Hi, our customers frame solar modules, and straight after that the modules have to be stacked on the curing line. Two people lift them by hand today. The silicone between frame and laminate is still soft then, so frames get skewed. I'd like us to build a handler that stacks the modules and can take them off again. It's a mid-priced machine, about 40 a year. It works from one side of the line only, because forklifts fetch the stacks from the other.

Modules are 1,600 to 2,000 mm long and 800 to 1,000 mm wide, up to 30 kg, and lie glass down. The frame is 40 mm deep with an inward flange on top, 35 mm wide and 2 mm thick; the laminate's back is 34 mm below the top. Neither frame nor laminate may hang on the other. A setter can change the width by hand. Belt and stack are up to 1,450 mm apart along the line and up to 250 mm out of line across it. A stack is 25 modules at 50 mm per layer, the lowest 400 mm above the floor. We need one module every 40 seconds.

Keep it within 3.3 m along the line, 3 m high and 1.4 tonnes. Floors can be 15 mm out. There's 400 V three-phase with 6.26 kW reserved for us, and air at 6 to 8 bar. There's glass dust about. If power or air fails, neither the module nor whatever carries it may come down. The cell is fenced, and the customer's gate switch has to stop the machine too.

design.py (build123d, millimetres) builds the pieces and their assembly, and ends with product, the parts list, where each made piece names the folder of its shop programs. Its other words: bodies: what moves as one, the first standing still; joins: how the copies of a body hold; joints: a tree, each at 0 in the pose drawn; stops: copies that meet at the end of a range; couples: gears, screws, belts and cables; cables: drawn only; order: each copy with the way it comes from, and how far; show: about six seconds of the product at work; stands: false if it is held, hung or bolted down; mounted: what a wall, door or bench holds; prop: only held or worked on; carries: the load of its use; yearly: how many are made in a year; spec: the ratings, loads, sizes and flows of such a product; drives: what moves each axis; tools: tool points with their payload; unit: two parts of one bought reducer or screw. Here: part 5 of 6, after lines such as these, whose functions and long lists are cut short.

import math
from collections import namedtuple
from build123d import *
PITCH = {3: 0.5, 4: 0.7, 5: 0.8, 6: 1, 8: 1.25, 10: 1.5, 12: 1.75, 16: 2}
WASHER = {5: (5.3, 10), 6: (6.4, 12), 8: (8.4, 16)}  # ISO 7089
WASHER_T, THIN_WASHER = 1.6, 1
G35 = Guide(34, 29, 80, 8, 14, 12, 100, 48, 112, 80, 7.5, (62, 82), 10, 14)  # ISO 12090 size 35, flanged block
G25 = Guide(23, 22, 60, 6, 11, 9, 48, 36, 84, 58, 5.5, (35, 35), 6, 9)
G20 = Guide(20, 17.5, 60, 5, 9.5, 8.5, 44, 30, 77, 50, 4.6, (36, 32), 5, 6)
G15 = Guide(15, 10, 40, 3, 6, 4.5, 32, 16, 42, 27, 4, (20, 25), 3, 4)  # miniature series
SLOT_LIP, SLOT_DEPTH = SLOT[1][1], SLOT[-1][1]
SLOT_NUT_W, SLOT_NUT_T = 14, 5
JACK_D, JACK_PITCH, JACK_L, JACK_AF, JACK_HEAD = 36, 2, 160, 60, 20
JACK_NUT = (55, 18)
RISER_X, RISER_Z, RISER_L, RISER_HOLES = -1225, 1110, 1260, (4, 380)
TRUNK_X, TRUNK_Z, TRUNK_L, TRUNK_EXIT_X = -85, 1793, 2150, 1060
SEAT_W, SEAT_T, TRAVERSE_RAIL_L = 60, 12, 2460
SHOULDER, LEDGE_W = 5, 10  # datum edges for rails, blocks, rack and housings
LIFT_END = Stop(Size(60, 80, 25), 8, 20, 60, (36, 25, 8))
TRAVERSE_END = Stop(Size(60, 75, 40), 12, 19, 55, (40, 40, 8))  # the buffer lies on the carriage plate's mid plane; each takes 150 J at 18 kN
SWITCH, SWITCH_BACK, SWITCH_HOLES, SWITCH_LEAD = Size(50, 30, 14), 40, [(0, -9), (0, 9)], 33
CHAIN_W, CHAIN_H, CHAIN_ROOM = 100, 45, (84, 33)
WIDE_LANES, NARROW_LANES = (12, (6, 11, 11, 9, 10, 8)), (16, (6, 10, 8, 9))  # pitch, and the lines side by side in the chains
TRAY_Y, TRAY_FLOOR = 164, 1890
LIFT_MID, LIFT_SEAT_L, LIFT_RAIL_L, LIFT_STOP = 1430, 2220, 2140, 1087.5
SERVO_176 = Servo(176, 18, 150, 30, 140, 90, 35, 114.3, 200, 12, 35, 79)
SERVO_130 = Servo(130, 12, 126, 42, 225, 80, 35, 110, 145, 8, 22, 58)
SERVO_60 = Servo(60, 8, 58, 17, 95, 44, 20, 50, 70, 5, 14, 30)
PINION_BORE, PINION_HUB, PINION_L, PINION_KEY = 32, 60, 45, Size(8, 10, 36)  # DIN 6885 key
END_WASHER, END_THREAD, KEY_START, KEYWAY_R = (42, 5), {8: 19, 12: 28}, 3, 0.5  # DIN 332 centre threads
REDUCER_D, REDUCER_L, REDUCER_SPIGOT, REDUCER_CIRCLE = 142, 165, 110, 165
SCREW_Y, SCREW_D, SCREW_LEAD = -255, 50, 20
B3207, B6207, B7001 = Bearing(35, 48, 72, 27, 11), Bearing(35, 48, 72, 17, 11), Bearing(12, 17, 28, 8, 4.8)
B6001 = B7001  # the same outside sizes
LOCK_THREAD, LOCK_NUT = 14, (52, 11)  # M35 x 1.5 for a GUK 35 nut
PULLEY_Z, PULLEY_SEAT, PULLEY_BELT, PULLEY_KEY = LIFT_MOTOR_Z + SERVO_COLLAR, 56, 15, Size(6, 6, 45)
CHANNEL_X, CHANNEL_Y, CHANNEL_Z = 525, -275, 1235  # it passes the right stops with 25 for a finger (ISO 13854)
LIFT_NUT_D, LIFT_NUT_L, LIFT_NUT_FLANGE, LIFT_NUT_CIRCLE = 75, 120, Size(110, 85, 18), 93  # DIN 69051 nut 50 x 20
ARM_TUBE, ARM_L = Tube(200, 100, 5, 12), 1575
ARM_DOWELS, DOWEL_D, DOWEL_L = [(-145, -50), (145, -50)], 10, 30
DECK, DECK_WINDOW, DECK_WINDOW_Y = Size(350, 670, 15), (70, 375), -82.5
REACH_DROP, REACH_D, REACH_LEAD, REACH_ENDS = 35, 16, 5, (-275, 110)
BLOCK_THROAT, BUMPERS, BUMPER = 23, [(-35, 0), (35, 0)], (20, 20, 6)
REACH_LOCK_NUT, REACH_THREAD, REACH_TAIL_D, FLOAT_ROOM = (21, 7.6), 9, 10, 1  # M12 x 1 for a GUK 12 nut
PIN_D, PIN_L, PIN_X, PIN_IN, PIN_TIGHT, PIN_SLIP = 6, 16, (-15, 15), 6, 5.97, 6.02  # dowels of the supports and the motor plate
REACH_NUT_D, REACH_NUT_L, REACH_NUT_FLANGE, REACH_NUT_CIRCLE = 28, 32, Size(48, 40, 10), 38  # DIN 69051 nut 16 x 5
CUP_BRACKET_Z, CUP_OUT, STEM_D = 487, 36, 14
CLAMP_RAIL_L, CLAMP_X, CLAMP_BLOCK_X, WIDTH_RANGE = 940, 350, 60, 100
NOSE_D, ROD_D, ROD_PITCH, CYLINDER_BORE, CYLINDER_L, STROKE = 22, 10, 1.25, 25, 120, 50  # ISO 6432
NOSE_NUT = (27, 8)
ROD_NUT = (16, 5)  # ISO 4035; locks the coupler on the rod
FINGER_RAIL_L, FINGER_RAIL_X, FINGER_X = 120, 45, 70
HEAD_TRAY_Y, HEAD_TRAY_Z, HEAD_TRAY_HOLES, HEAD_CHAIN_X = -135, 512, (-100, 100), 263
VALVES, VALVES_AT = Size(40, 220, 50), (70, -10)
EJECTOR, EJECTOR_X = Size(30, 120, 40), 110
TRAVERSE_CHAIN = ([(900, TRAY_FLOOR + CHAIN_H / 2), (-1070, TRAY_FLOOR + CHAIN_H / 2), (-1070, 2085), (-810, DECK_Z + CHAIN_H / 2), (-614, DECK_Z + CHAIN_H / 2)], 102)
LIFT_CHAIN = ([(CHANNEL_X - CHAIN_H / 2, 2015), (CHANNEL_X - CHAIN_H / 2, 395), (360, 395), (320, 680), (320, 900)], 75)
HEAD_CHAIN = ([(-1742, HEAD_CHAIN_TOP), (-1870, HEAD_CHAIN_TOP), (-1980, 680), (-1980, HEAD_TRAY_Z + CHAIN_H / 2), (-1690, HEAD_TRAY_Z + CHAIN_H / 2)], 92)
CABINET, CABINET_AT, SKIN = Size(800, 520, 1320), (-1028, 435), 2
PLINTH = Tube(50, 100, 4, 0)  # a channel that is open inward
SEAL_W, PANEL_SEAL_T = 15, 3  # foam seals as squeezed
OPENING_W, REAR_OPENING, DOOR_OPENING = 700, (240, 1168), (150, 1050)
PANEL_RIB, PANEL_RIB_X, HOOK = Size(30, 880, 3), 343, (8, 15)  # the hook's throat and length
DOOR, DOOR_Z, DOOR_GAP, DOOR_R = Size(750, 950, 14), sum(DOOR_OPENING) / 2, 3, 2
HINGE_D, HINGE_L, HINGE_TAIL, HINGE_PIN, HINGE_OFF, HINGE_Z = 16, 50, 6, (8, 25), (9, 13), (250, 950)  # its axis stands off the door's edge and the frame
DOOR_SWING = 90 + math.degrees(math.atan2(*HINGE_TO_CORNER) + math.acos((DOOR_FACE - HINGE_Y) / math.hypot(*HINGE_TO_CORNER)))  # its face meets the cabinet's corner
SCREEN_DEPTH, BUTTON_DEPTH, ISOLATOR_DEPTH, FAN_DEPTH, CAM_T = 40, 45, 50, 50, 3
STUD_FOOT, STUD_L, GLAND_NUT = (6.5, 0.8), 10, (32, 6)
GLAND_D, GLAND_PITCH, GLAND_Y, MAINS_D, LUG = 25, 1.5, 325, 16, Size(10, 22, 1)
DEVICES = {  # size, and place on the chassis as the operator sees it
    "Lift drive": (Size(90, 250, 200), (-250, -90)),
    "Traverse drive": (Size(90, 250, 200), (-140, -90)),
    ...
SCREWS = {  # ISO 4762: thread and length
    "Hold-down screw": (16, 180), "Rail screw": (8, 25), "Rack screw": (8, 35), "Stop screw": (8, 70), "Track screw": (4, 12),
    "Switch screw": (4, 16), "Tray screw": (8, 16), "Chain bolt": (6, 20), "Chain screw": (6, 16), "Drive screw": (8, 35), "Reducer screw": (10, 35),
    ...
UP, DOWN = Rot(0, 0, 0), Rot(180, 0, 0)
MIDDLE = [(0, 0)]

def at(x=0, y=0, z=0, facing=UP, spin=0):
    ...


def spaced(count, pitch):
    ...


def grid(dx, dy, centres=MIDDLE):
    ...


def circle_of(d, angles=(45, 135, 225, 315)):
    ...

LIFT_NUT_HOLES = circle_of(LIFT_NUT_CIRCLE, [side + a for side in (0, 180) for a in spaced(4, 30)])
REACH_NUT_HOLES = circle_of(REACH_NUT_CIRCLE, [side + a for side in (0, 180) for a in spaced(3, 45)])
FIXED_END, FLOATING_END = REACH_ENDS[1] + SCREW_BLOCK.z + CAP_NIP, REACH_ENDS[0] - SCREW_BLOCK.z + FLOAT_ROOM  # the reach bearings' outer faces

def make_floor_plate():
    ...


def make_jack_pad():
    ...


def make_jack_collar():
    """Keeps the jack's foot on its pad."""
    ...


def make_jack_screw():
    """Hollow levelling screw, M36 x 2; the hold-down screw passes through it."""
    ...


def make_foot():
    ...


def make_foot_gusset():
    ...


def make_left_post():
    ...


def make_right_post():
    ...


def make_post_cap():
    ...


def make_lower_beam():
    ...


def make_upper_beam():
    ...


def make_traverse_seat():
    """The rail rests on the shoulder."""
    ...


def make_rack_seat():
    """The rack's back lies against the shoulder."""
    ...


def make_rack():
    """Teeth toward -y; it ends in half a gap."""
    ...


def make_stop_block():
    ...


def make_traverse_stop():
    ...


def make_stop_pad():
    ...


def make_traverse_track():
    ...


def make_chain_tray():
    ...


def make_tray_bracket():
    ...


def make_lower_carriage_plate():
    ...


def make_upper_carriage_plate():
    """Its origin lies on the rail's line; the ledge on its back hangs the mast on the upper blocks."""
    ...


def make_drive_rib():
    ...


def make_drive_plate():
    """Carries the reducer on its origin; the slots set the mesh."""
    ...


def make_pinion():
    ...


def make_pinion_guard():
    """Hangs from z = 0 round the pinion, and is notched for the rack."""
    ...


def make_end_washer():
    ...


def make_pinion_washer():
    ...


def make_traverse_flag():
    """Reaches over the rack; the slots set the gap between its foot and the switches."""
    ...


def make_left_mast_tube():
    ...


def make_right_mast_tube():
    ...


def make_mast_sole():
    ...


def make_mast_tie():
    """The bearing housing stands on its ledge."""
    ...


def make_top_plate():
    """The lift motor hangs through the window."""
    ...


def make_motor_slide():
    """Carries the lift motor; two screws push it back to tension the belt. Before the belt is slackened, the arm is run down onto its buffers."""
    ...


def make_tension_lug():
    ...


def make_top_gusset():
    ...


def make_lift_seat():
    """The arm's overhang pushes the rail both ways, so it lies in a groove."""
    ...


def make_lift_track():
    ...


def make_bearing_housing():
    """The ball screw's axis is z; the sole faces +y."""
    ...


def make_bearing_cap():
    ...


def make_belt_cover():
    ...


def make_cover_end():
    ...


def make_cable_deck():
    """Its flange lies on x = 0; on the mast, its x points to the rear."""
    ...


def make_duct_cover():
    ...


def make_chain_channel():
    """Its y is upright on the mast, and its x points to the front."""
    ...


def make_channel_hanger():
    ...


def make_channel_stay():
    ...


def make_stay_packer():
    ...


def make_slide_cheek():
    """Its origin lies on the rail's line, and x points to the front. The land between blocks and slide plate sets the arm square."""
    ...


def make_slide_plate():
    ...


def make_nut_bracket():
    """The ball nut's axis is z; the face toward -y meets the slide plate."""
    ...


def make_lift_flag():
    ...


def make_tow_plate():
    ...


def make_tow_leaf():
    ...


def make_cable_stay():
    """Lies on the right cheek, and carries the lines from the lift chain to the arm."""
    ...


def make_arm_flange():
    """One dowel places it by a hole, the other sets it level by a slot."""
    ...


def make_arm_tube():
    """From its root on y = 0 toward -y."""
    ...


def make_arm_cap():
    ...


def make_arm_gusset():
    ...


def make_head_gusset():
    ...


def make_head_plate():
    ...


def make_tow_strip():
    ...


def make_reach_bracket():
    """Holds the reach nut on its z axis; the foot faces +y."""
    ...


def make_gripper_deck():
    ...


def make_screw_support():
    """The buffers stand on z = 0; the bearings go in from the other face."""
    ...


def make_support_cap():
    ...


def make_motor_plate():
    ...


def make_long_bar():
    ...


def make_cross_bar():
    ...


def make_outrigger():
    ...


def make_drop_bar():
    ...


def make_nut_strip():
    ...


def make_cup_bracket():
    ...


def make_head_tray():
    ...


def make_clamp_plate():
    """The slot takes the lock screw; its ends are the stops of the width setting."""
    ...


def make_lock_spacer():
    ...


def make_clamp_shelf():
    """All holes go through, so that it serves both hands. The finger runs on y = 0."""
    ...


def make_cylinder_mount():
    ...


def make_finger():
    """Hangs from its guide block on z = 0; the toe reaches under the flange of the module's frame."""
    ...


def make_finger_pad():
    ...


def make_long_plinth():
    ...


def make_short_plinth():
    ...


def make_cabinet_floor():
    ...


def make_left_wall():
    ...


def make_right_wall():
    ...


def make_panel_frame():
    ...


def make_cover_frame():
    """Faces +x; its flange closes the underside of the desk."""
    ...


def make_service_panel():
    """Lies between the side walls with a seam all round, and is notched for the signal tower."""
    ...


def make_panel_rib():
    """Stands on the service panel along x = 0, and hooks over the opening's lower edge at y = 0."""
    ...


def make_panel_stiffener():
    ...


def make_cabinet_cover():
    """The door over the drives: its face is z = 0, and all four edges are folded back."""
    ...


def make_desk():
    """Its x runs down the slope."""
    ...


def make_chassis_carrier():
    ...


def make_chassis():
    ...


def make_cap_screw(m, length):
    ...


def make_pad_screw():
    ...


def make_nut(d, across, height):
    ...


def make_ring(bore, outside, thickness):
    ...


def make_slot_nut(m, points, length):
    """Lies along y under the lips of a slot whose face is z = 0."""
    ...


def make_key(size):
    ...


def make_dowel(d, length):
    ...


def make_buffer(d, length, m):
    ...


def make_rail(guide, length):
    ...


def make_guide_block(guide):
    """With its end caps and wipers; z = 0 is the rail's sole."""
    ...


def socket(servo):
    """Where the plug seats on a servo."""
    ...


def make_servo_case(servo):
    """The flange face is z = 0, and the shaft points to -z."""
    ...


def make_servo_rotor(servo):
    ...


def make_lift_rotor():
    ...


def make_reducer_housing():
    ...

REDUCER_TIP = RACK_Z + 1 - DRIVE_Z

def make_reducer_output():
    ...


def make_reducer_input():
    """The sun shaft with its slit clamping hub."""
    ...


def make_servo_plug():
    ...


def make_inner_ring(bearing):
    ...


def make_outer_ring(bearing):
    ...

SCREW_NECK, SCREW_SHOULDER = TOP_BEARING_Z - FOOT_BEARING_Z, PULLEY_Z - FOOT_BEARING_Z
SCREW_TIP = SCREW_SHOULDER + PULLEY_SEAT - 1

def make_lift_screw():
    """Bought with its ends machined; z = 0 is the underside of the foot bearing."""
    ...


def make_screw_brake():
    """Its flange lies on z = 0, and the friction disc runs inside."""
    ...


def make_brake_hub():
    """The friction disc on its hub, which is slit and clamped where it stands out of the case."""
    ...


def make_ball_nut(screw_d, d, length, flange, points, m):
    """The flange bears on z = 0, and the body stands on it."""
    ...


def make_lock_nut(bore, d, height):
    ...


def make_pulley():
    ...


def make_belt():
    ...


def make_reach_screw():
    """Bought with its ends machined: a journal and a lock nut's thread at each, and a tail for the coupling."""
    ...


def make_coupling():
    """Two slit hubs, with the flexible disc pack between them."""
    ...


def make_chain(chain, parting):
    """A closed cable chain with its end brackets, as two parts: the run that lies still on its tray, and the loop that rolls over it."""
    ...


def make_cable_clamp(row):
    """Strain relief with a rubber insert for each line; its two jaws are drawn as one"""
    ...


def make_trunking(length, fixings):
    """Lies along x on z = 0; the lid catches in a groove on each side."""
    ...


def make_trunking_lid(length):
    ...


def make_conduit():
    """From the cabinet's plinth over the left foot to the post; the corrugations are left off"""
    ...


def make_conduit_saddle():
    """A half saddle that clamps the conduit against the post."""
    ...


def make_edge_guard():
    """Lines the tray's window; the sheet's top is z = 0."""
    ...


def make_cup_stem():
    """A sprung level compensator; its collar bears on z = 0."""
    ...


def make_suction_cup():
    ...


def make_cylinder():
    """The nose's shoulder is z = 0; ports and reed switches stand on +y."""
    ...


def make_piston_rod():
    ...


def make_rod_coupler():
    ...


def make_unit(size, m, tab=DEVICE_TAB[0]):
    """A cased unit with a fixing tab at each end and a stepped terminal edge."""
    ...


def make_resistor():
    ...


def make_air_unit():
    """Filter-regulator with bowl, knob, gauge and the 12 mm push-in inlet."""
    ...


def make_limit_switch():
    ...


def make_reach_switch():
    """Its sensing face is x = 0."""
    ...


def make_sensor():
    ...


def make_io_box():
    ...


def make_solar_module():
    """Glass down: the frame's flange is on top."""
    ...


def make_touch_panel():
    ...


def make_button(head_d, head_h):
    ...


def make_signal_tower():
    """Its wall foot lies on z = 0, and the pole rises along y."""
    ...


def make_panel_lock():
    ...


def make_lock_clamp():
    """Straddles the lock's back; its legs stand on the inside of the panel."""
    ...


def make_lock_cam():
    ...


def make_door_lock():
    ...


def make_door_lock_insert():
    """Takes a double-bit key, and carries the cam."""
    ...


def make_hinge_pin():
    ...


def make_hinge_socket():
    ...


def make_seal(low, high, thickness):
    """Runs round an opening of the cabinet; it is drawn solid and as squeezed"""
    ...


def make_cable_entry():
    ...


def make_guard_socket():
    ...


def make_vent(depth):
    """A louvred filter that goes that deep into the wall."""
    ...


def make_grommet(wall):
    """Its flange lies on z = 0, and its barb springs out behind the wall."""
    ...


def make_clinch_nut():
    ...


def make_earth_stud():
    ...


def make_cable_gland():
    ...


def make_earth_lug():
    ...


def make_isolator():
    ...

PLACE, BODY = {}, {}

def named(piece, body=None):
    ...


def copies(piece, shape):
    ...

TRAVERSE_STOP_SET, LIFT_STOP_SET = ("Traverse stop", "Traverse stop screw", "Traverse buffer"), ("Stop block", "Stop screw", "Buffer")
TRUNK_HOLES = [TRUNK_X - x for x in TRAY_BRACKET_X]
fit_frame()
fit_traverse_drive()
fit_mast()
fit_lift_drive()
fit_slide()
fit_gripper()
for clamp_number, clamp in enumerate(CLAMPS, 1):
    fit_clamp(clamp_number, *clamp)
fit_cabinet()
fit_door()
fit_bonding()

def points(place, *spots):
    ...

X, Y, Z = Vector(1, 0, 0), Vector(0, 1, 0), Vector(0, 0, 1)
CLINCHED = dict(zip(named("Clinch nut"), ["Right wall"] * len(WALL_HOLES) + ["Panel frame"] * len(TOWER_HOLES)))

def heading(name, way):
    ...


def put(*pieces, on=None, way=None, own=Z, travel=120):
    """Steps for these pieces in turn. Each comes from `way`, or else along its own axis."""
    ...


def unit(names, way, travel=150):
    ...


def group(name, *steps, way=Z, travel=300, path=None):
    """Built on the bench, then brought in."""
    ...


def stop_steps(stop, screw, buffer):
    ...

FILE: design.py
def switch_steps(track, body):
    return put(track) + put("Switch nut", on=body, own=-Y, travel=2500) + put("Track screw", "Limit switch", "Switch screw", on=body)


def frame_steps():
    nuts = named("Jack nut")
    return [
        *put("Floor plate", "Jack pad", "Jack collar"),
        *group("frame", put("Left post"), put("Lower beam", "Upper beam", "Right post", way=X), put("Foot", way=-Z), put("Foot gusset", own=X),
               put("Post cap", "Traverse seat", "Rack seat", "Stop pad"), unit(nuts[:8], Z), put("Jack screw", travel=200), unit(nuts[8:], -Z)),
        *put("Hold-down screw", travel=200), *put("Traverse rail"), *put("Rail screw", on="frame"), *put("Rack", "Rack screw"),
        *switch_steps("Traverse track", "frame"),
        *group("tray", put("Chain tray"), put("Tray bracket", way=-Z), way=Y), *put("Tray screw", "Edge guard"),
        *put("Riser", "Trunking", "Conduit", "Conduit saddle", "Trunking washer", "Trunking screw", way=Y),
        *put("Guide block", on="carriage", way=-X, travel=1000), *stop_steps(*TRAVERSE_STOP_SET),
    ]


def mast_steps():
    screw = group(
        "lift screw", unit(["Lift ball screw-1", "Lift ball nut-1"], Z), put("Nut bracket", travel=2000), put("Lift nut screw", travel=300),
        put("Bearing housing", travel=300), unit(["Foot bearing outer-1", "Foot bearing inner-1"], -Z, 300),
        unit(["Thrust bearing outer-1", "Thrust bearing inner-1"], Z), put("Lock nut", "Bearing cap", "Cap screw", travel=300), put("Pulley key-1", own=X),
        path=[[0, -SHOULDER - 1, 0], [0, 0, -85], [0, -300, 0]])
    motor = group("lift motor", unit(["Lift motor-1", "Lift rotor-1"], -Z), put("Pulley key-2", own=X), put("Servo plug-2"), path=[[0, 0, -85], [0, 400, 0]])
    mast = group(
        "mast", put("Left mast tube"), put("Mast tie", "Right mast tube", way=X), put("Mast sole", way=-Z), put("Top plate", "Lift seat"), put("Tension lug", way=Z),
        put("Top gusset", "Lower carriage plate", "Upper carriage plate", "Drive rib", "Cable deck", way=Y, travel=300),
        put("Lift rail"), put("Rail screw", on="carriage"), put("Guide block", on="slide", way=-Z, travel=700), stop_steps(*LIFT_STOP_SET),
        switch_steps("Lift track", "carriage"), screw, put("Housing screw", "Motor slide", "Lift motor washer", "Motor slide screw"), motor, put("Lift motor screw", travel=60),
        unit(["Screw brake-1", "Brake hub-1"], -Z), put("Brake screw"),
        group("belt drive", put("Pulley"), [{"put": ["Belt-1"], "in_place": "wound"}]),  # an endless belt, looped round the loose pulleys
        put("End washer", "End screw", "Tension nut", "Tension screw"),
        group("slide plate", put("Slide plate"), put("Lift flag", way=Y), put("Flag screw", on="slide"), put("Dowel"), way=-Y), put("Bracket screw"),
        put("Slide cheek", "Cheek screw"), put("Block screw", on="slide"), way=-Y, travel=800)
    drive = group(
        "traverse drive", put("Drive plate"), unit(["Reducer housing-1", "Reducer input-1", "Reducer output-1"], Z), put("Reducer screw"),
        unit(["Traverse motor-1", "Traverse rotor-1"], Z), put("Traverse motor screw", travel=200), put("Servo plug-1"),
        put("Pinion key", own=X), put("Pinion", way=-Z), put("Pinion washer", "Pinion screw"),
        put("Pinion guard", way=-Z), put("Guard washer", "Guard screw"), path=[[0, 0, 120], [-400, 0, 0]])
    clamping = [{"put": names, "path": [[0, 0, 60], aside]} for piece in ("Drive washer", "Drive screw")
                for names, aside in ((named(piece)[:4], [0, 600, 0]), (named(piece)[4:], [-600, 0, 0]))]
    channel = group("channel", put("Chain channel"), put("Stay packer"), put("Channel hanger", "Channel stay", "Sensor box", way=Y), put("Box screw", travel=40),
                    unit(["Lift chain run-1", "Lift chain loop-1"], -X, 600), way=X, travel=500)
    return [*mast, *put("Block screw", on="carriage"), *group("belt cover", put("Belt cover", "Cover end")), *put("Cover washer", "Cover screw"), *drive, *clamping,
            *put("Traverse flag", way=X, travel=400), *put("Flag screw", on="carriage"), *channel, *put("Stay screw"), *put("Hanger spacer", way=Z), *put("Channel screw")]


def clamp_steps(n):
    body, jaw, out = f"clamp {n}", f"finger {n}", Vector(heading(f"Finger-{n}", X))
    return [
        *put("Clamp block", on=body, way=out, travel=300),
        *group(body, put("Clamp shelf", "Finger rail", "Finger rail screw", on=body), put("Finger block", on=jaw, way=out),
               put("Cylinder mount", on=body, way=-Z), put("Mount screw", on=body), unit([f"Cylinder-{n}", f"Piston rod-{n}"], -out),
               put("Nose nut", on=body), put("Rod nut", "Rod coupler", "Finger", on=jaw, way=out), put("Finger screw", "Finger pad", "Pad screw", on=jaw),
               put("Clamp plate", on=body, way=Z), put("Shelf screw", on=body), way=heading(f"Clamp plate-{n}", Z)),
        *put("Clamp block screw", on=body), *put(f"Lock spacer-{n}", way=Z), *put(f"Lock washer-{n}", f"Lock screw-{n}"),
    ]


def gripper_steps():
    along = [n for n in named("Slot nut") if abs(heading(n, Y)[1]) > 0.5]
    across = [n for n in named("Slot nut") if abs(heading(n, Y)[0]) > 0.5]
    upright = [n for n in named("Slot nut") if n not in along + across]
    lugs, buffers = named("Lug screw"), named("Reach buffer")
    screw = group(
        "reach screw", unit(["Reach ball screw-1", "Reach ball nut-1"], Z), put("Reach bracket", travel=400), put("Reach nut screw"),
        group("floating support", put("Screw support-1", *buffers[:2]), unit(["Floating bearing outer-1", "Floating bearing inner-1"], -Y), way=-Y),
        group("fixed support", put("Screw support-2", *buffers[2:]), *[unit([f"Reach bearing outer-{n}", f"Reach bearing inner-{n}"], Y) for n in (1, 2)], way=Y),
        put("Reach lock nut", "Support cap", "Support cap screw", "Coupling"), way=-Z)
    motor = group("reach motor", put("Motor plate"), unit(["Reach motor-1", "Reach rotor-1"], Y), put("Reach motor screw", "Servo plug-3"), way=Y)
    bars = group(
        "bars", put("Long bar"), unit(along, Y, 1200), put("Cross bar", own=-Y), unit(across, X, 1100), put("Frame screw"), put("Nut strip", way=X, travel=1100),
        put("Clamp rail", "Clamp rail screw"), put("Cup bracket", "Head tray", own=X, travel=60), put("Photo sensor-1", *lugs[:-2], travel=60),
        put("Cup stem", way=-Z), put("Stem nut"), put("Suction cup", way=-Z),
        put("Outrigger", "Outrigger screw", way=Z), put("Drop bar", way=-Z), put("Drop screw"), unit(upright, -Z), put("Photo sensor-2", *lugs[-2:]),
        *[clamp_steps(n) for n in range(1, 5)], way=-Z)
    return [
        *group("gripper", put("Gripper deck", "Reach rail", "Reach rail screw"), put("Reach block", way=-Y, travel=500), screw, motor, put("Support dowel", "Support screw"),
               put("Reach switch", "Reach switch screw", "Valve terminal", "Vacuum ejector", "Valve screw"), bars, put("Deck screw"), path=[[0, 0, -20], [0, -1500, 0]]),
        *put("Head screw", "Reach bracket screw"),
    ]


def clinched(sheet, way):
    return group(sheet.lower(), put(sheet, *[nut for nut in CLINCHED if CLINCHED[nut] == sheet]), way=way, travel=120)


def earthed(stud):
    return put(f"Earth lug-{stud + 1}", f"Earth lock washer-{stud + 1}", f"Earth nut-{stud}")

def cabinet_steps():
    shell = group("cabinet", put("Long plinth", "Short plinth", own=-Z), put("Cabinet floor", "Earth stud-1", "Earth stud-2"), put("Left wall", way=-X),
                  put("Chassis carrier", way=X), clinched("Right wall", X), put("Cover frame", "Hinge pin", way=Y), clinched("Panel frame", -Y),
                  put("Desk", "Panel seal", "Plinth grommet", "Cable gland", "Gland nut", "Cable entry", "Entry screw"), earthed(1), earthed(2), way=Y)
    door = group("door", put("Cabinet cover", "Earth stud-4"), put("Hinge socket", way=X), put("Door seal", way=-Y), earthed(4),
                 *[unit([f"Door lock-{n}", f"Door lock insert-{n}"], Y) for n in (1, 2)], put("Nose nut", on="door"), path=[[0, 0, HINGE_PIN[1] + 5], [0, 200, 0]])
    for n in (1, 2):
        door += put("Lock cam", "Cam screw", on=f"door lock {n}", way=-Y, travel=30)
    panel = group("service panel", put("Service panel", "Earth stud-3"), put("Panel rib", "Panel stiffener", way=Y), earthed(3),
                  put("Panel lock", travel=60), put("Lock clamp", "Lock clamp screw", way=Y, travel=60), path=[[0, 0, HOOK[1] + 2], [0, -60, 0]])
    panel[-1]["turn"] = {"at": [*CABINET_AT, PLINTH.h + SKIN], "axis": list(X), "angle": 0.5}
    return [
        *shell, *put("Signal tower", travel=60), *panel, *put("Lock cam", "Cam screw", on="frame", way=Y, travel=60),
        *put("Touch panel", "Touch panel screw", "Push button", "Emergency stop", "Guard socket"), *put("Nose nut", on="frame", travel=400),
        *group("chassis", put("Chassis", *DEVICES, "Device screw", "Earth lug-1", "Earth lock washer-1", "Earth screw-1", travel=250), way=Y, travel=600), *put("Chassis screw", travel=500),
        *put("Filter fan", "Outlet filter", "Isolator", "Air unit", "Braking resistor", "Cabinet screw"), *door,
    ]


def order():
    arm = group("arm", put("Arm flange"), put("Arm tube", "Arm gusset", "Arm cap", way=-Y), put("Head plate", way=-Z), put("Head gusset", own=X), way=-Y)
    fingers_in = {name: [-STROKE * v for v in heading(f"Finger-{n}", X)] for n in range(1, 5) for name in PLACE if BODY[name] == f"finger {n}"}
    return [
        *frame_steps(), *mast_steps(), *arm, *put("Arm screw", "Arm grommet"), *gripper_steps(),
        *group("tow bracket", put("Tow plate"), put("Tow leaf", way=Y), way=-Y, travel=300), *put("Tow strip", "Tow screw", "Strip screw"),
        *unit(["Traverse chain run-1", "Traverse chain loop-1"], Z, 60), *unit(["Head chain run-1", "Head chain loop-1"], X),
        *put("Cable stay", "Wide cable clamp", "Cable clamp", "Cable stay screw", travel=30), *put("Chain screw", "Chain bolt", "Chain nut", travel=40),
        *[step for piece in ("Earth lug", "Earth lock washer", "Earth screw") for step in put(*named(piece)[-5:])],
        *put("Duct cover", way=Y, travel=400), *put("Duct screw"), *cabinet_steps(), *put("Riser lid", "Trunking lid"),
        {"put": ["Solar module-1"], "from": [0, 0, -1], "travel": 100, "aside": fingers_in},
    ]


def clamp_joints(n):
    out, where = heading(f"Finger-{n}", X), list(PLACE[f"Finger block-{n}"].position)
    return [
        {"name": f"width {n}", "type": "slide", "on": "gripper", "moves": f"clamp {n}", "at": list(PLACE[f"Clamp block-{2 * n}"].position), "axis": out,
         "range": [-WIDTH_RANGE, 0], "holds_by": [f"Lock washer-{n}", f"Clamp plate-{n}"]},
        {"name": f"finger {n}", "type": "slide", "on": f"clamp {n}", "moves": f"finger {n}", "at": where, "axis": out, "range": [-STROKE, 0]},
    ]


def hinge(body, on, copy, axis):
    return {"name": body, "type": "hinge", "on": on, "moves": body, "at": list(PLACE[copy].position), "axis": list(axis)}


def door_joints():
    locks = [{**hinge(f"door lock {n}", "door", f"Door lock-{n}", Y), "range": [0, 90], "holds_by": [f"Door lock-{n}", f"Door lock insert-{n}"]} for n in (1, 2)]
    return [{**hinge("door", "frame", "Hinge pin-1", -Z), "range": [0, DOOR_SWING], "after": {lock["name"]: 90 for lock in locks}, "lifts_off": True, "holds_by": "hand"}, *locks]


def made(material, finish, *pieces):
    return {piece: {"folder": piece.lower().replace(" ", "_"), "material": material, "finish": finish} for piece in pieces}


def bought(what, finish, grams, *threads, material="steel"):
    return {"bought": what, "finish": finish, "material": material, "grams": grams, "threads": sum(threads, [])}


def thread(face, spots, d, depth, pitch=None, male=False):
    """Threads that run from a face against its normal."""
    return [{"male": male, "d": d, "pitch": pitch or PITCH[d], **dict(zip(("from", "to"), map(list, points(face, (*spot, 0), (*spot, -depth)))))} for spot in spots]


def flow(medium, bar, copy, inlet, outlet, bore):
    return {"of": medium, "bar": bar, "bore": bore, **dict(zip(("in", "out"), map(list, points(PLACE[copy], inlet, outlet))))}


def block_threads(guide):
    return thread(at(z=guide.h), grid(*guide.holes), guide.tap, guide.tap_depth)


def socket_thread(servo):
    return thread(socket(servo) * at(z=10), MIDDLE, 23, 10, 1, True)


if __name__ == "__main__":
    traverse_run, traverse_loop = make_chain(TRAVERSE_CHAIN, Plane.XY.offset(TRAY_FLOOR + CHAIN_H))
    lift_run, lift_loop = make_chain(LIFT_CHAIN, Plane.ZY.offset(CHAIN_H - CHANNEL_X))
    head_run, head_loop = make_chain(HEAD_CHAIN, Plane.XY.offset(HEAD_TRAY_Z + CHAIN_H))
    assembly = Compound(children=[
        *copies("Floor plate", make_floor_plate()),  # Floor plate
        *copies("Jack pad", make_jack_pad()),  # Jack pad
        *copies("Jack collar", make_jack_collar()),  # Jack collar
        *copies("Jack screw", make_jack_screw()),  # Jack screw
        *copies("Hold-down screw", make_cap_screw(*SCREWS["Hold-down screw"])),  # Hold-down screw
        *copies("Jack nut", make_nut(JACK_D, *JACK_NUT)),  # Jack nut
        *copies("Foot", make_foot()),  # Foot
        *copies("Foot gusset", make_foot_gusset()),  # Foot gusset
        *copies("Left post", make_left_post()),  # Left post
        *copies("Right post", make_right_post()),  # Right post
        *copies("Post cap", make_post_cap()),  # Post cap
        *copies("Lower beam", make_lower_beam()),  # Lower beam
        *copies("Upper beam", make_upper_beam()),  # Upper beam
        *copies("Traverse seat", make_traverse_seat()),  # Traverse seat
        *copies("Traverse rail", make_rail(G35, TRAVERSE_RAIL_L)),  # Traverse rail
        *copies("Rail screw", make_cap_screw(*SCREWS["Rail screw"])),  # Rail screw
        *copies("Guide block", make_guide_block(G35)),  # Guide block
        *copies("Rack seat", make_rack_seat()),  # Rack seat
        *copies("Rack", make_rack()),  # Rack
        *copies("Rack screw", make_cap_screw(*SCREWS["Rack screw"])),  # Rack screw
        *copies("Stop pad", make_stop_pad()),  # Stop pad
        *copies("Traverse stop", make_traverse_stop()),  # Traverse stop
        *copies("Traverse stop screw", make_cap_screw(*SCREWS["Traverse stop screw"])),  # Traverse stop screw
        *copies("Traverse buffer", make_buffer(*TRAVERSE_END.buffer)),  # Traverse buffer
        *copies("Stop block", make_stop_block()),  # Stop block
        *copies("Stop screw", make_cap_screw(*SCREWS["Stop screw"])),  # Stop screw
        *copies("Buffer", make_buffer(*LIFT_END.buffer)),  # Buffer
        *copies("Traverse track", make_traverse_track()),  # Traverse track
        *copies("Track screw", make_cap_screw(*SCREWS["Track screw"])),  # Track screw
        *copies("Switch nut", make_slot_nut(4, SWITCH_HOLES, 30)),  # Switch nut
        *copies("Limit switch", make_limit_switch()),  # Limit switch
        *copies("Switch screw", make_cap_screw(*SCREWS["Switch screw"])),  # Switch screw
        *copies("Chain tray", make_chain_tray()),  # Chain tray
        *copies("Tray bracket", make_tray_bracket()),  # Tray bracket
        *copies("Tray screw", make_cap_screw(*SCREWS["Tray screw"])),  # Tray screw
        *copies("Edge guard", make_edge_guard()),  # Edge guard
        *copies("Riser", make_trunking(RISER_L, spaced(*RISER_HOLES))),  # Riser
        *copies("Riser lid", make_trunking_lid(RISER_L)),  # Riser lid
        *copies("Trunking", make_trunking(TRUNK_L, TRUNK_HOLES)),  # Trunking
        *copies("Trunking lid", make_trunking_lid(TRUNK_L)),  # Trunking lid
        *copies("Trunking washer", make_ring(*WASHER[5], THIN_WASHER)),  # Trunking washer
        *copies("Trunking screw", make_cap_screw(*SCREWS["Trunking screw"])),  # Trunking screw
        *copies("Conduit", make_conduit()),  # Conduit
        *copies("Conduit saddle", make_conduit_saddle()),  # Conduit saddle
        *copies("Traverse chain run", traverse_run),  # Traverse chain run
        *copies("Traverse chain loop", traverse_loop),  # Traverse chain loop
        *copies("Wide cable clamp", make_cable_clamp(WIDE_LANES)),  # Wide cable clamp
        *copies("Cable clamp", make_cable_clamp(NARROW_LANES)),  # Cable clamp
        *copies("Chain bolt", make_cap_screw(*SCREWS["Chain bolt"])),  # Chain bolt
        *copies("Chain nut", make_nut(6, 10, 5.2)),  # Chain nut
        *copies("Chain screw", make_cap_screw(*SCREWS["Chain screw"])),  # Chain screw
        *copies("Drive rib", make_drive_rib()),  # Drive rib
        *copies("Drive plate", make_drive_plate()),  # Drive plate
        *copies("Drive washer", make_ring(*WASHER[8], WASHER_T)),  # Drive washer
        *copies("Drive screw", make_cap_screw(*SCREWS["Drive screw"])),  # Drive screw
        *copies("Reducer screw", make_cap_screw(*SCREWS["Reducer screw"])),  # Reducer screw
        *copies("Reducer housing", make_reducer_housing()),  # Reducer housing
        *copies("Reducer input", make_reducer_input()),  # Reducer input
        *copies("Traverse motor", make_servo_case(SERVO_176)),  # Traverse motor
        *copies("Traverse rotor", make_servo_rotor(SERVO_176)),  # Traverse rotor
        *copies("Traverse motor screw", make_cap_screw(*SCREWS["Traverse motor screw"])),  # Traverse motor screw
        *copies("Servo plug", make_servo_plug()),  # Servo plug
        *copies("Reducer output", make_reducer_output()),  # Reducer output
        *copies("Pinion", make_pinion()),  # Pinion
        *copies("Pinion key", make_key(PINION_KEY)),  # Pinion key
        *copies("Pinion washer", make_pinion_washer()),  # Pinion washer
        *copies("Pinion screw", make_cap_screw(*SCREWS["Pinion screw"])),  # Pinion screw
        *copies("Pinion guard", make_pinion_guard()),  # Pinion guard
        *copies("Guard washer", make_ring(*WASHER[5], THIN_WASHER)),  # Guard washer
        *copies("Guard screw", make_cap_screw(*SCREWS["Guard screw"])),  # Guard screw
        *copies("Traverse flag", make_traverse_flag()),  # Traverse flag
        *copies("Flag screw", make_cap_screw(*SCREWS["Flag screw"])),  # Flag screw
        *copies("Lower carriage plate", make_lower_carriage_plate()),  # Lower carriage plate
        *copies("Upper carriage plate", make_upper_carriage_plate()),  # Upper carriage plate
        *copies("Block screw", make_cap_screw(*SCREWS["Block screw"])),  # Block screw
        *copies("Left mast tube", make_left_mast_tube()),  # Left mast tube
        *copies("Right mast tube", make_right_mast_tube()),  # Right mast tube
        *copies("Mast sole", make_mast_sole()),  # Mast sole
        *copies("Mast tie", make_mast_tie()),  # Mast tie
        *copies("Top plate", make_top_plate()),  # Top plate
        *copies("Top gusset", make_top_gusset()),  # Top gusset
        *copies("Lift seat", make_lift_seat()),  # Lift seat
        *copies("Lift rail", make_rail(G35, LIFT_RAIL_L)),  # Lift rail
        *copies("Lift track", make_lift_track()),  # Lift track
        *copies("Belt cover", make_belt_cover()),  # Belt cover
        *copies("Cover end", make_cover_end()),  # Cover end
        *copies("Cover washer", make_ring(*WASHER[5], THIN_WASHER)),  # Cover washer
        *copies("Cover screw", make_cap_screw(*SCREWS["Cover screw"])),  # Cover screw
        *copies("Cable deck", make_cable_deck()),  # Cable deck
        *copies("Duct cover", make_duct_cover()),  # Duct cover
        *copies("Duct screw", make_cap_screw(*SCREWS["Duct screw"])),  # Duct screw
        *copies("Chain channel", make_chain_channel()),  # Chain channel
        *copies("Channel hanger", make_channel_hanger()),  # Channel hanger
        *copies("Hanger spacer", make_lock_spacer()),  # Hanger spacer
        *copies("Channel stay", make_channel_stay()),  # Channel stay
        *copies("Stay packer", make_stay_packer()),  # Stay packer
        *copies("Channel screw", make_cap_screw(*SCREWS["Channel screw"])),  # Channel screw
        *copies("Stay screw", make_cap_screw(*SCREWS["Stay screw"])),  # Stay screw
        *copies("Sensor box", make_io_box()),  # Sensor box
        *copies("Box screw", make_cap_screw(*SCREWS["Box screw"])),  # Box screw
        *copies("Lift chain run", lift_run),  # Lift chain run
        *copies("Lift chain loop", lift_loop),  # Lift chain loop
        *copies("Bearing housing", make_bearing_housing()),  # Bearing housing
        *copies("Housing screw", make_cap_screw(*SCREWS["Housing screw"])),  # Housing screw
        *copies("Bearing cap", make_bearing_cap()),  # Bearing cap
        *copies("Cap screw", make_cap_screw(*SCREWS["Cap screw"])),  # Cap screw
        *copies("Foot bearing outer", make_outer_ring(B6207)),  # Foot bearing outer
        *copies("Foot bearing inner", make_inner_ring(B6207)),  # Foot bearing inner
        *copies("Thrust bearing outer", make_outer_ring(B3207)),  # Thrust bearing outer
        *copies("Thrust bearing inner", make_inner_ring(B3207)),  # Thrust bearing inner
        *copies("Lift ball screw", make_lift_screw()),  # Lift ball screw
        *copies("Lock nut", make_lock_nut(B3207.bore, *LOCK_NUT)),  # Lock nut
        *copies("Screw brake", make_screw_brake()),  # Screw brake
        *copies("Brake hub", make_brake_hub()),  # Brake hub
        *copies("Brake screw", make_cap_screw(*SCREWS["Brake screw"])),  # Brake screw
        *copies("Pulley", make_pulley()),  # Pulley
        *copies("Pulley key", make_key(PULLEY_KEY)),  # Pulley key
        *copies("End washer", make_end_washer()),  # End washer
        *copies("End screw", make_cap_screw(*SCREWS["End screw"])),  # End screw
        *copies("Belt", make_belt()),  # Belt
        *copies("Lift motor", make_servo_case(SERVO_130)),  # Lift motor
        *copies("Lift rotor", make_lift_rotor()),  # Lift rotor
        *copies("Lift motor screw", make_cap_screw(*SCREWS["Lift motor screw"])),  # Lift motor screw
        *copies("Lift motor washer", make_ring(*WASHER[8], WASHER_T)),  # Lift motor washer
        *copies("Motor slide", make_motor_slide()),  # Motor slide
        *copies("Motor slide screw", make_cap_screw(*SCREWS["Motor slide screw"])),  # Motor slide screw
        *copies("Tension lug", make_tension_lug()),  # Tension lug
        *copies("Tension nut", make_nut(6, 10, 5.2)),  # Tension nut
        *copies("Tension screw", make_cap_screw(*SCREWS["Tension screw"])),  # Tension screw
        *copies("Slide cheek", make_slide_cheek()),  # Slide cheek
        *copies("Cheek screw", make_cap_screw(*SCREWS["Cheek screw"])),  # Cheek screw
        *copies("Cable stay", make_cable_stay()),  # Cable stay
        *copies("Cable stay screw", make_cap_screw(*SCREWS["Cable stay screw"])),  # Cable stay screw
        *copies("Slide plate", make_slide_plate()),  # Slide plate
        *copies("Nut bracket", make_nut_bracket()),  # Nut bracket
        *copies("Bracket screw", make_cap_screw(*SCREWS["Bracket screw"])),  # Bracket screw
        *copies("Lift ball nut", make_ball_nut(SCREW_D, LIFT_NUT_D, LIFT_NUT_L, LIFT_NUT_FLANGE, LIFT_NUT_HOLES, 10)),  # Lift ball nut
        *copies("Lift nut screw", make_cap_screw(*SCREWS["Lift nut screw"])),  # Lift nut screw
        *copies("Lift flag", make_lift_flag()),  # Lift flag
        *copies("Arm flange", make_arm_flange()),  # Arm flange
        *copies("Dowel", make_dowel(DOWEL_D, DOWEL_L)),  # Dowel
        *copies("Arm screw", make_cap_screw(*SCREWS["Arm screw"])),  # Arm screw
        *copies("Tow plate", make_tow_plate()),  # Tow plate
        *copies("Tow leaf", make_tow_leaf()),  # Tow leaf
        *copies("Arm tube", make_arm_tube()),  # Arm tube
        *copies("Arm gusset", make_arm_gusset()),  # Arm gusset
        *copies("Arm grommet", make_grommet(ARM_TUBE.wall)),  # Arm grommet
        *copies("Arm cap", make_arm_cap()),  # Arm cap
        *copies("Head plate", make_head_plate()),  # Head plate
        *copies("Head gusset", make_head_gusset()),  # Head gusset
        *copies("Reach block", make_guide_block(G25)),  # Reach block
        *copies("Head screw", make_cap_screw(*SCREWS["Head screw"])),  # Head screw
        *copies("Tow strip", make_tow_strip()),  # Tow strip
        *copies("Tow screw", make_cap_screw(*SCREWS["Tow screw"])),  # Tow screw
        *copies("Strip screw", make_cap_screw(*SCREWS["Strip screw"])),  # Strip screw
        *copies("Reach bracket", make_reach_bracket()),  # Reach bracket
        *copies("Reach bracket screw", make_cap_screw(*SCREWS["Reach bracket screw"])),  # Reach bracket screw
        *copies("Reach ball nut", make_ball_nut(REACH_D, REACH_NUT_D, REACH_NUT_L, REACH_NUT_FLANGE, REACH_NUT_HOLES, 5)),  # Reach ball nut
        *copies("Reach nut screw", make_cap_screw(*SCREWS["Reach nut screw"])),  # Reach nut screw
        *copies("Head chain loop", head_loop),  # Head chain loop
        *copies("Head chain run", head_run),  # Head chain run
        *copies("Gripper deck", make_gripper_deck()),  # Gripper deck
        *copies("Reach rail", make_rail(G25, DECK.y)),  # Reach rail
        *copies("Reach rail screw", make_cap_screw(*SCREWS["Reach rail screw"])),  # Reach rail screw
        *copies("Deck screw", make_cap_screw(*SCREWS["Deck screw"])),  # Deck screw
        *copies("Support screw", make_cap_screw(*SCREWS["Support screw"])),  # Support screw
        *copies("Slot nut", make_slot_nut(6, MIDDLE, 20)),  # Slot nut
        *copies("Screw support", make_screw_support()),  # Screw support
        *copies("Reach bearing outer", make_outer_ring(B7001)),  # Reach bearing outer
        *copies("Reach bearing inner", make_inner_ring(B7001)),  # Reach bearing inner
        *copies("Floating bearing outer", make_outer_ring(B6001)),  # Floating bearing outer
        *copies("Floating bearing inner", make_inner_ring(B6001)),  # Floating bearing inner
        *copies("Reach lock nut", make_lock_nut(B7001.bore, *REACH_LOCK_NUT)),  # Reach lock nut
        *copies("Support cap", make_support_cap()),  # Support cap
        *copies("Support cap screw", make_cap_screw(*SCREWS["Support cap screw"])),  # Support cap screw
        *copies("Support dowel", make_dowel(PIN_D, PIN_L)),  # Support dowel
        *copies("Reach switch", make_reach_switch()),  # Reach switch
        *copies("Reach switch screw", make_cap_screw(*SCREWS["Reach switch screw"])),  # Reach switch screw
        *copies("Reach buffer", make_buffer(*BUMPER)),  # Reach buffer
        *copies("Reach ball screw", make_reach_screw()),  # Reach ball screw
        *copies("Coupling", make_coupling()),  # Coupling
        *copies("Motor plate", make_motor_plate()),  # Motor plate
        *copies("Reach motor", make_servo_case(SERVO_60)),  # Reach motor
        *copies("Reach rotor", make_servo_rotor(SERVO_60)),  # Reach rotor
        *copies("Reach motor screw", make_cap_screw(*SCREWS["Reach motor screw"])),  # Reach motor screw
        *copies("Long bar", make_long_bar()),  # Long bar
        *copies("Cross bar", make_cross_bar()),  # Cross bar
        *copies("Frame screw", make_cap_screw(*SCREWS["Frame screw"])),  # Frame screw
        *copies("Clamp rail", make_rail(G20, CLAMP_RAIL_L)),  # Clamp rail
        *copies("Nut strip", make_nut_strip()),  # Nut strip
        *copies("Clamp rail screw", make_cap_screw(*SCREWS["Clamp rail screw"])),  # Clamp rail screw
        *copies("Outrigger", make_outrigger()),  # Outrigger
        *copies("Outrigger screw", make_cap_screw(*SCREWS["Outrigger screw"])),  # Outrigger screw
        *copies("Drop bar", make_drop_bar()),  # Drop bar
        *copies("Drop screw", make_cap_screw(*SCREWS["Drop screw"])),  # Drop screw
        *copies("Cup bracket", make_cup_bracket()),  # Cup bracket
        *copies("Lug screw", make_cap_screw(*SCREWS["Lug screw"])),  # Lug screw
        *copies("Cup stem", make_cup_stem()),  # Cup stem
        *copies("Stem nut", make_nut(STEM_D, 21, 7)),  # Stem nut
        *copies("Suction cup", make_suction_cup()),  # Suction cup
        *copies("Head tray", make_head_tray()),  # Head tray
        *copies("Photo sensor", make_sensor()),  # Photo sensor
        *copies("Valve terminal", make_unit(VALVES, 5)),  # Valve terminal
        *copies("Vacuum ejector", make_unit(EJECTOR, 5)),  # Vacuum ejector
        *copies("Valve screw", make_cap_screw(*SCREWS["Valve screw"])),  # Valve screw
        *copies("Solar module", make_solar_module()),  # Solar module
        *copies("Clamp plate", make_clamp_plate()),  # Clamp plate
        *copies("Clamp block", make_guide_block(G20)),  # Clamp block
        *copies("Clamp block screw", make_cap_screw(*SCREWS["Clamp block screw"])),  # Clamp block screw
        *copies("Lock spacer", make_lock_spacer()),  # Lock spacer
        *copies("Lock washer", make_ring(*WASHER[6], WASHER_T)),  # Lock washer
        *copies("Lock screw", make_cap_screw(*SCREWS["Lock screw"])),  # Lock screw
        *copies("Clamp shelf", make_clamp_shelf()),  # Clamp shelf
        *copies("Shelf screw", make_cap_screw(*SCREWS["Shelf screw"])),  # Shelf screw
        *copies("Mount screw", make_cap_screw(*SCREWS["Mount screw"])),  # Mount screw
        *copies("Cylinder mount", make_cylinder_mount()),  # Cylinder mount
        *copies("Cylinder", make_cylinder()),  # Cylinder
        *copies("Piston rod", make_piston_rod()),  # Piston rod
        *copies("Nose nut", make_nut(NOSE_D, *NOSE_NUT)),  # Nose nut
        *copies("Finger rail", make_rail(G15, FINGER_RAIL_L)),  # Finger rail
        *copies("Finger rail screw", make_cap_screw(*SCREWS["Finger rail screw"])),  # Finger rail screw
        *copies("Finger block", make_guide_block(G15)),  # Finger block
        *copies("Finger", make_finger()),  # Finger
        *copies("Finger screw", make_cap_screw(*SCREWS["Finger screw"])),  # Finger screw
        *copies("Rod coupler", make_rod_coupler()),  # Rod coupler
        *copies("Rod nut", make_nut(ROD_D, *ROD_NUT)),  # Rod nut
        *copies("Finger pad", make_finger_pad()),  # Finger pad
        *copies("Pad screw", make_pad_screw()),  # Pad screw
        *copies("Long plinth", make_long_plinth()),  # Long plinth
        *copies("Plinth grommet", make_grommet(PLINTH.wall)),  # Plinth grommet
        *copies("Short plinth", make_short_plinth()),  # Short plinth
        *copies("Cabinet floor", make_cabinet_floor()),  # Cabinet floor
        *copies("Left wall", make_left_wall()),  # Left wall
        *copies("Right wall", make_right_wall()),  # Right wall
        *copies("Panel frame", make_panel_frame()),  # Panel frame
        *copies("Cover frame", make_cover_frame()),  # Cover frame
        *copies("Desk", make_desk()),  # Desk
        *copies("Service panel", make_service_panel()),  # Service panel
        *copies("Panel seal", make_seal(*REAR_OPENING, PANEL_SEAL_T)),  # Panel seal
        *copies("Panel rib", make_panel_rib()),  # Panel rib
        *copies("Panel stiffener", make_panel_stiffener()),  # Panel stiffener
        *copies("Panel lock", make_panel_lock()),  # Panel lock
        *copies("Lock clamp", make_lock_clamp()),  # Lock clamp
        *copies("Lock clamp screw", make_cap_screw(*SCREWS["Lock clamp screw"])),  # Lock clamp screw
        *copies("Lock cam", make_lock_cam()),  # Lock cam
        *copies("Cam screw", make_cap_screw(*SCREWS["Cam screw"])),  # Cam screw
        *copies("Signal tower", make_signal_tower()),  # Signal tower
        *copies("Cabinet cover", make_cabinet_cover()),  # Cabinet cover
        *copies("Door seal", make_seal(*DOOR_OPENING, DOOR_GAP + DOOR.z - SKIN)),  # Door seal
        *copies("Hinge pin", make_hinge_pin()),  # Hinge pin
        *copies("Hinge socket", make_hinge_socket()),  # Hinge socket
        *copies("Door lock", make_door_lock()),  # Door lock
        *copies("Door lock insert", make_door_lock_insert()),  # Door lock insert
        *copies("Touch panel", make_touch_panel()),  # Touch panel
        *copies("Touch panel screw", make_cap_screw(*SCREWS["Touch panel screw"])),  # Touch panel screw
        *copies("Push button", make_button(22, 5)),  # Push button
        *copies("Emergency stop", make_button(30, 16)),  # Emergency stop
        *copies("Chassis carrier", make_chassis_carrier()),  # Chassis carrier
        *copies("Chassis", make_chassis()),  # Chassis
        *copies("Chassis screw", make_cap_screw(*SCREWS["Chassis screw"])),  # Chassis screw
        *copies("Lift drive", make_unit(DEVICES["Lift drive"][0], 5)),  # Lift drive
        *copies("Traverse drive", make_unit(DEVICES["Traverse drive"][0], 5)),  # Traverse drive
        *copies("Reach drive", make_unit(DEVICES["Reach drive"][0], 5)),  # Reach drive
        *copies("Braking resistor", make_resistor()),  # Braking resistor
        *copies("Mains filter", make_unit(DEVICES["Mains filter"][0], 5)),  # Mains filter
        *copies("Terminal block", make_unit(DEVICES["Terminal block"][0], 5)),  # Terminal block
        *copies("Breaker", make_unit(DEVICES["Breaker"][0], 5)),  # Breaker
        *copies("Contactor", make_unit(DEVICES["Contactor"][0], 5)),  # Contactor
        *copies("Power supply", make_unit(DEVICES["Power supply"][0], 5)),  # Power supply
        *copies("Safety relay", make_unit(DEVICES["Safety relay"][0], 5)),  # Safety relay
        *copies("Guard relay", make_unit(DEVICES["Guard relay"][0], 5)),  # Guard relay
        *copies("Guard socket", make_guard_socket()),  # Guard socket
        *copies("PLC", make_unit(DEVICES["PLC"][0], 5)),  # PLC
        *copies("Device screw", make_cap_screw(*SCREWS["Device screw"])),  # Device screw
        *copies("Earth lug", make_earth_lug()),  # Earth lug
        *copies("Earth lock washer", make_ring(*WASHER[5], THIN_WASHER)),  # Earth lock washer
        *copies("Earth screw", make_cap_screw(*SCREWS["Earth screw"])),  # Earth screw
        *copies("Earth stud", make_earth_stud()),  # Earth stud
        *copies("Earth nut", make_nut(5, 8, 4.7)),  # Earth nut
        *copies("Gland nut", make_nut(GLAND_D, *GLAND_NUT)),  # Gland nut
        *copies("Cable gland", make_cable_gland()),  # Cable gland
        *copies("Cable entry", make_cable_entry()),  # Cable entry
        *copies("Entry screw", make_cap_screw(*SCREWS["Entry screw"])),  # Entry screw
        *copies("Filter fan", make_vent(FAN_DEPTH)),  # Filter fan
        *copies("Outlet filter", make_vent(15)),  # Outlet filter
        *copies("Isolator", make_isolator()),  # Isolator
        *copies("Air unit", make_air_unit()),  # Air unit
        *copies("Clinch nut", make_clinch_nut()),  # Clinch nut
        *copies("Cabinet screw", make_cap_screw(*SCREWS["Cabinet screw"])),  # Cabinet screw
    ])

MILD, SHEET_STEEL, PLATE_ALLOY, PROFILE_ALLOY = "mild steel S235", "steel DC01", "aluminium 6061-T6", "aluminium 6063-T6"
MAGENTA, TEAL, WHITE, GREY = "#d808d8 paint", "#0cd2d2 paint", "#f4f2ee paint", "#b4b2b0 paint"
RAIL_LOOK, CLAMP_RAIL_LOOK, SCREW_LOOK = "#5c9a52 paint", "#1e5a22 paint", "#6e6730 paint"
MOTOR_LOOK, CHAIN_LOOK = "#74bcbc paint", "#dedcd8 plastic"
TRAVERSE_MOTOR = "AC servo motor 400 V 2 kW 2000 rpm 9.55 N m, 176 flange, absolute encoder, brake 25 N m"
LIFT_MOTOR = "AC servo motor 400 V 3 kW 2000 rpm 14.3 N m, 130 flange, absolute encoder, brake 22 N m"
REACH_MOTOR = "AC servo motor 400 V 400 W 3000 rpm 1.27 N m, 60 flange, absolute encoder"
REDUCER = "planetary reducer, ratio 10, body 142, spigot 110, shaft 32, with input clamp hub"
LIFT_SET, REACH_SET = "ball screw 50 x 20 with flanged nut, ends machined", "ball screw 16 x 5 with flanged nut, ends machined"
CYLINDER = "pneumatic cylinder ISO 6432 bore 25 stroke 50, with a reed switch at each end"
SCREW_BRAKE = "enclosed spring-applied brake 24 V 30 W, 16 N m, with flange and clamp hub 20"
HINGE, DOOR_LOCK = "weld-on lift-off hinge 16 x 100", "quarter-turn lock M22 with double-bit insert and friction brake"
LOCKING = {"Earth screw": "", "Tension screw": "",
           **dict.fromkeys(("Cover screw", "Guard screw", "Device screw", "Cabinet screw", "Lock screw", "Trunking screw", "Entry screw"), " with nylon patch")}

product = {
    "name": "Solar module curing line handler, cantilever gantry robot",
    "yearly": 40,
    "pieces": {
        **made(MILD, MAGENTA, "Foot", "Foot gusset", "Left post", "Right post", "Post cap", "Lower beam", "Upper beam", "Traverse seat", "Rack seat", "Stop pad"),
        **made(MILD, TEAL, "Tray bracket", "Lower carriage plate", "Upper carriage plate", "Drive rib", "Left mast tube", "Right mast tube", "Mast sole", "Mast tie",
               "Top plate", "Top gusset", "Lift seat", "Cable deck", "Channel stay", "Stay packer", "Tow plate", "Tow leaf", "Tow strip",
               "Arm flange", "Arm tube", "Arm cap", "Arm gusset", "Head plate", "Head gusset", "Motor slide", "Tension lug", "Cable stay"),
        **made(SHEET_STEEL, TEAL, "Chain tray", "Chain channel", "Duct cover"),
        **made(MILD, WHITE, "Floor plate", "Stop block", "Traverse stop", "Drive plate", "Bearing housing", "Slide cheek", "Slide plate", "Nut bracket"),
        **made(MILD, "#70747a paint", "Jack pad", "Jack collar", "Channel hanger"),
        **made(MILD, "zinc steel", "End washer", "Pinion washer", "Bearing cap", "Support cap", "Traverse flag", "Lift flag", "Nut strip", "Cup bracket", "Head tray", "Chassis"),
        **made("steel C45", "zinc steel", "Jack screw"),
        **made("steel C45", "steel", "Rack"),
        **made("alloy steel 42CrMo4", "blackened steel", "Pinion"),
        **made("steel C45", "blackened steel", "Finger"),
        **made(PLATE_ALLOY, "aluminium", "Gripper deck", "Screw support", "Motor plate", "Reach bracket", "Clamp plate", "Clamp shelf", "Cylinder mount", "Lock spacer"),
        "Hanger spacer": {"folder": "lock_spacer", "material": PLATE_ALLOY, "finish": "aluminium"},
        **made(PROFILE_ALLOY, "#2a2a2e anodised", "Traverse track", "Lift track", "Long bar", "Cross bar", "Outrigger", "Drop bar"),
        **made("acrylic", "clear #20c8d0 plastic", "Belt cover", "Cover end"),
        **made("PA12", "dark grey plastic", "Pinion guard"),
        **made("acetal (POM)", "white plastic", "Finger pad"),
        **made(MILD, "#b48cb0 paint", "Long plinth", "Short plinth"),
        **made(MILD, GREY, "Cabinet floor", "Chassis carrier", "Panel rib", "Panel stiffener"),
        **made(SHEET_STEEL, GREY, "Left wall", "Right wall", "Panel frame", "Cover frame", "Service panel", "Cabinet cover"),
        **made(SHEET_STEEL, WHITE, "Desk"),
        **{piece: {"bought": f"ISO4762 M{m}x{length}" + LOCKING.get(piece, " with thread lock")} for piece, (m, length) in SCREWS.items()},
        "Pad screw": {"bought": "ISO10642 M4x12"},
        "Chain nut": {"bought": "ISO4032 M6"},
        "Tension nut": {"bought": "ISO4032 M6"},
        "Stem nut": {"bought": "ISO4035 M14x1"},
        "Rod nut": {"bought": "ISO4035 M10x1.25"},
        "Earth nut": {"bought": "ISO4032 M5"},
        "Clinch nut": {"bought": "CLINCH M4"},
        "Cover washer": {"bought": "ISO7089 M5"},
        "Guard washer": {"bought": "ISO7089 M5"},
        "Trunking washer": {"bought": "ISO7089 M5"},
        "Lock washer": {"bought": "ISO7089 M6"},
        "Drive washer": {"bought": "ISO7089 M8"},
        "Lift motor washer": {"bought": "ISO7089 M8"},
        "Dowel": {"bought": "ISO2338 10x30"},
        "Support dowel": {"bought": "ISO2338 6x16"},
        "Jack nut": bought("thin hexagon nut M36 x 2", "zinc steel", 220, thread(DOWN, MIDDLE, JACK_D, JACK_NUT[1], JACK_PITCH)),
        "Nose nut": bought("panel nut M22 x 1.5", "zinc steel", 15, thread(DOWN, MIDDLE, NOSE_D, NOSE_NUT[1], 1.5)),
        "Lock nut": bought("bearing lock nut GUK M35 x 1.5, self-locking", "blackened steel", 75, thread(DOWN, MIDDLE, B3207.bore, LOCK_NUT[1], 1.5)),
        "Reach lock nut": bought("bearing lock nut GUK M12 x 1, self-locking", "blackened steel", 11, thread(DOWN, MIDDLE, B7001.bore, REACH_LOCK_NUT[1], 1)),
        "Slot nut": bought("T-slot nut, slot 8, M6", "zinc steel", 13, thread(at(z=-1), MIDDLE, 6, SLOT_LIP + SLOT_NUT_T - 1)),
        "Switch nut": bought("T-slot nut, slot 8, 2 x M4", "zinc steel", 20, thread(at(z=-1), SWITCH_HOLES, 4, SLOT_LIP + SLOT_NUT_T - 1)),
        "Pinion key": bought("parallel key DIN 6885 B 10 x 8 x 36", "steel", 23),
        "Pulley key": bought("parallel key DIN 6885 B 6 x 6 x 45", "steel", 13),
        "Buffer": bought("polyurethane buffer 36 x 25 with M8 stud", "#e6dc8c rubber", 45, thread(UP, MIDDLE, 8, 16, male=True), material="TPU"),
        "Traverse buffer": bought("polyurethane buffer 40 x 40 with M8 stud, 150 J", "#e6dc8c rubber", 80, thread(UP, MIDDLE, 8, 16, male=True), material="TPU"),

        "Reach buffer": bought("polyurethane buffer 20 x 20 with M6 stud", "#e6dc8c rubber", 12, thread(UP, MIDDLE, 6, 12, male=True), material="TPU"),
        "Traverse rail": bought("profile rail HGR35 x 2460", RAIL_LOOK, 15500),
        "Lift rail": bought("profile rail HGR35 x 2140", RAIL_LOOK, 13500),
        "Reach rail": bought("profile rail HGR25 x 670", RAIL_LOOK, 2150),
        "Clamp rail": bought("profile rail HGR20 x 940", CLAMP_RAIL_LOOK, 2080),
        "Finger rail": bought("profile rail MGN15 x 120", "blackened steel", 127),
        "Guide block": bought("profile rail block HGW35CC, sealed", "steel", 1560, block_threads(G35)),
        "Reach block": bought("profile rail block HGL25CA, sealed", "steel", 510, block_threads(G25)),
        "Clamp block": bought("profile rail block HGH20CA, sealed", "steel", 350, block_threads(G20)),
        "Finger block": bought("profile rail block MGN15C, sealed", "blackened steel", 70, block_threads(G15)),
        "Traverse motor": bought(TRAVERSE_MOTOR, MOTOR_LOOK, 10000, socket_thread(SERVO_176)),
        "Traverse rotor": bought(TRAVERSE_MOTOR, "steel", 4000),
        "Lift motor": bought(LIFT_MOTOR, "#d0d8d8 paint", 9500, socket_thread(SERVO_130)),
        "Lift rotor": bought(LIFT_MOTOR, "steel", 4500, thread(at(z=-SERVO_130.shaft_l, facing=DOWN), MIDDLE, 8, END_THREAD[8])),
        "Reach motor": bought(REACH_MOTOR, "dark grey paint", 1000, socket_thread(SERVO_60)),
        "Reach rotor": bought(REACH_MOTOR, "steel", 400),
        "Servo plug": bought("keyed M23 hybrid plug, angled, 630 V 30 A", MOTOR_LOOK, 110, thread(DOWN, MIDDLE, 23, 12, 1), material="zinc"),
        "Reducer housing": bought(REDUCER, MOTOR_LOOK, 10500, thread(DOWN, circle_of(REDUCER_CIRCLE), 10, 18), thread(at(z=REDUCER_L), circle_of(SERVO_176.circle), 12, 25)),
        "Reducer input": bought(REDUCER, "steel", 1300),
        "Reducer output": bought(REDUCER, "steel", 4500, thread(at(z=REDUCER_TIP, facing=DOWN), MIDDLE, 12, END_THREAD[12])),
        "Lift ball screw": bought(LIFT_SET, SCREW_LOOK, 30500, thread(at(z=SCREW_TIP), MIDDLE, 8, END_THREAD[8]),
                                  *[thread(end, MIDDLE, B3207.bore, LOCK_THREAD + 2, 1.5, True)
                                    for end in (at(z=SCREW_NECK + B3207.width + LOCK_THREAD), at(z=-LOCK_THREAD, facing=DOWN))]),
        "Lift ball nut": bought(LIFT_SET, "steel", 3100),
        "Screw brake": bought(SCREW_BRAKE, "dark grey paint", 2600),
        "Brake hub": bought(SCREW_BRAKE, "steel", 600),
        "Reach ball screw": bought(REACH_SET, SCREW_LOOK, 670, *[thread(end, MIDDLE, B7001.bore, REACH_THREAD + 1, 1, True)
                                                                for end in (at(z=FIXED_END + REACH_THREAD), at(z=FLOATING_END - REACH_THREAD, facing=DOWN))]),
        "Reach ball nut": bought(REACH_SET, "steel", 200),
        "Thrust bearing inner": bought("double-row angular contact ball bearing 3207-2RS", "steel", 160),
        "Thrust bearing outer": bought("double-row angular contact ball bearing 3207-2RS", "steel", 290),
        "Foot bearing inner": bought("deep-groove ball bearing 6207-2RS", "steel", 100),
        "Foot bearing outer": bought("deep-groove ball bearing 6207-2RS", "steel", 190),
        "Reach bearing inner": bought("angular contact ball bearing 7001-2RS, matched for a preloaded pair back to back", "steel", 8),
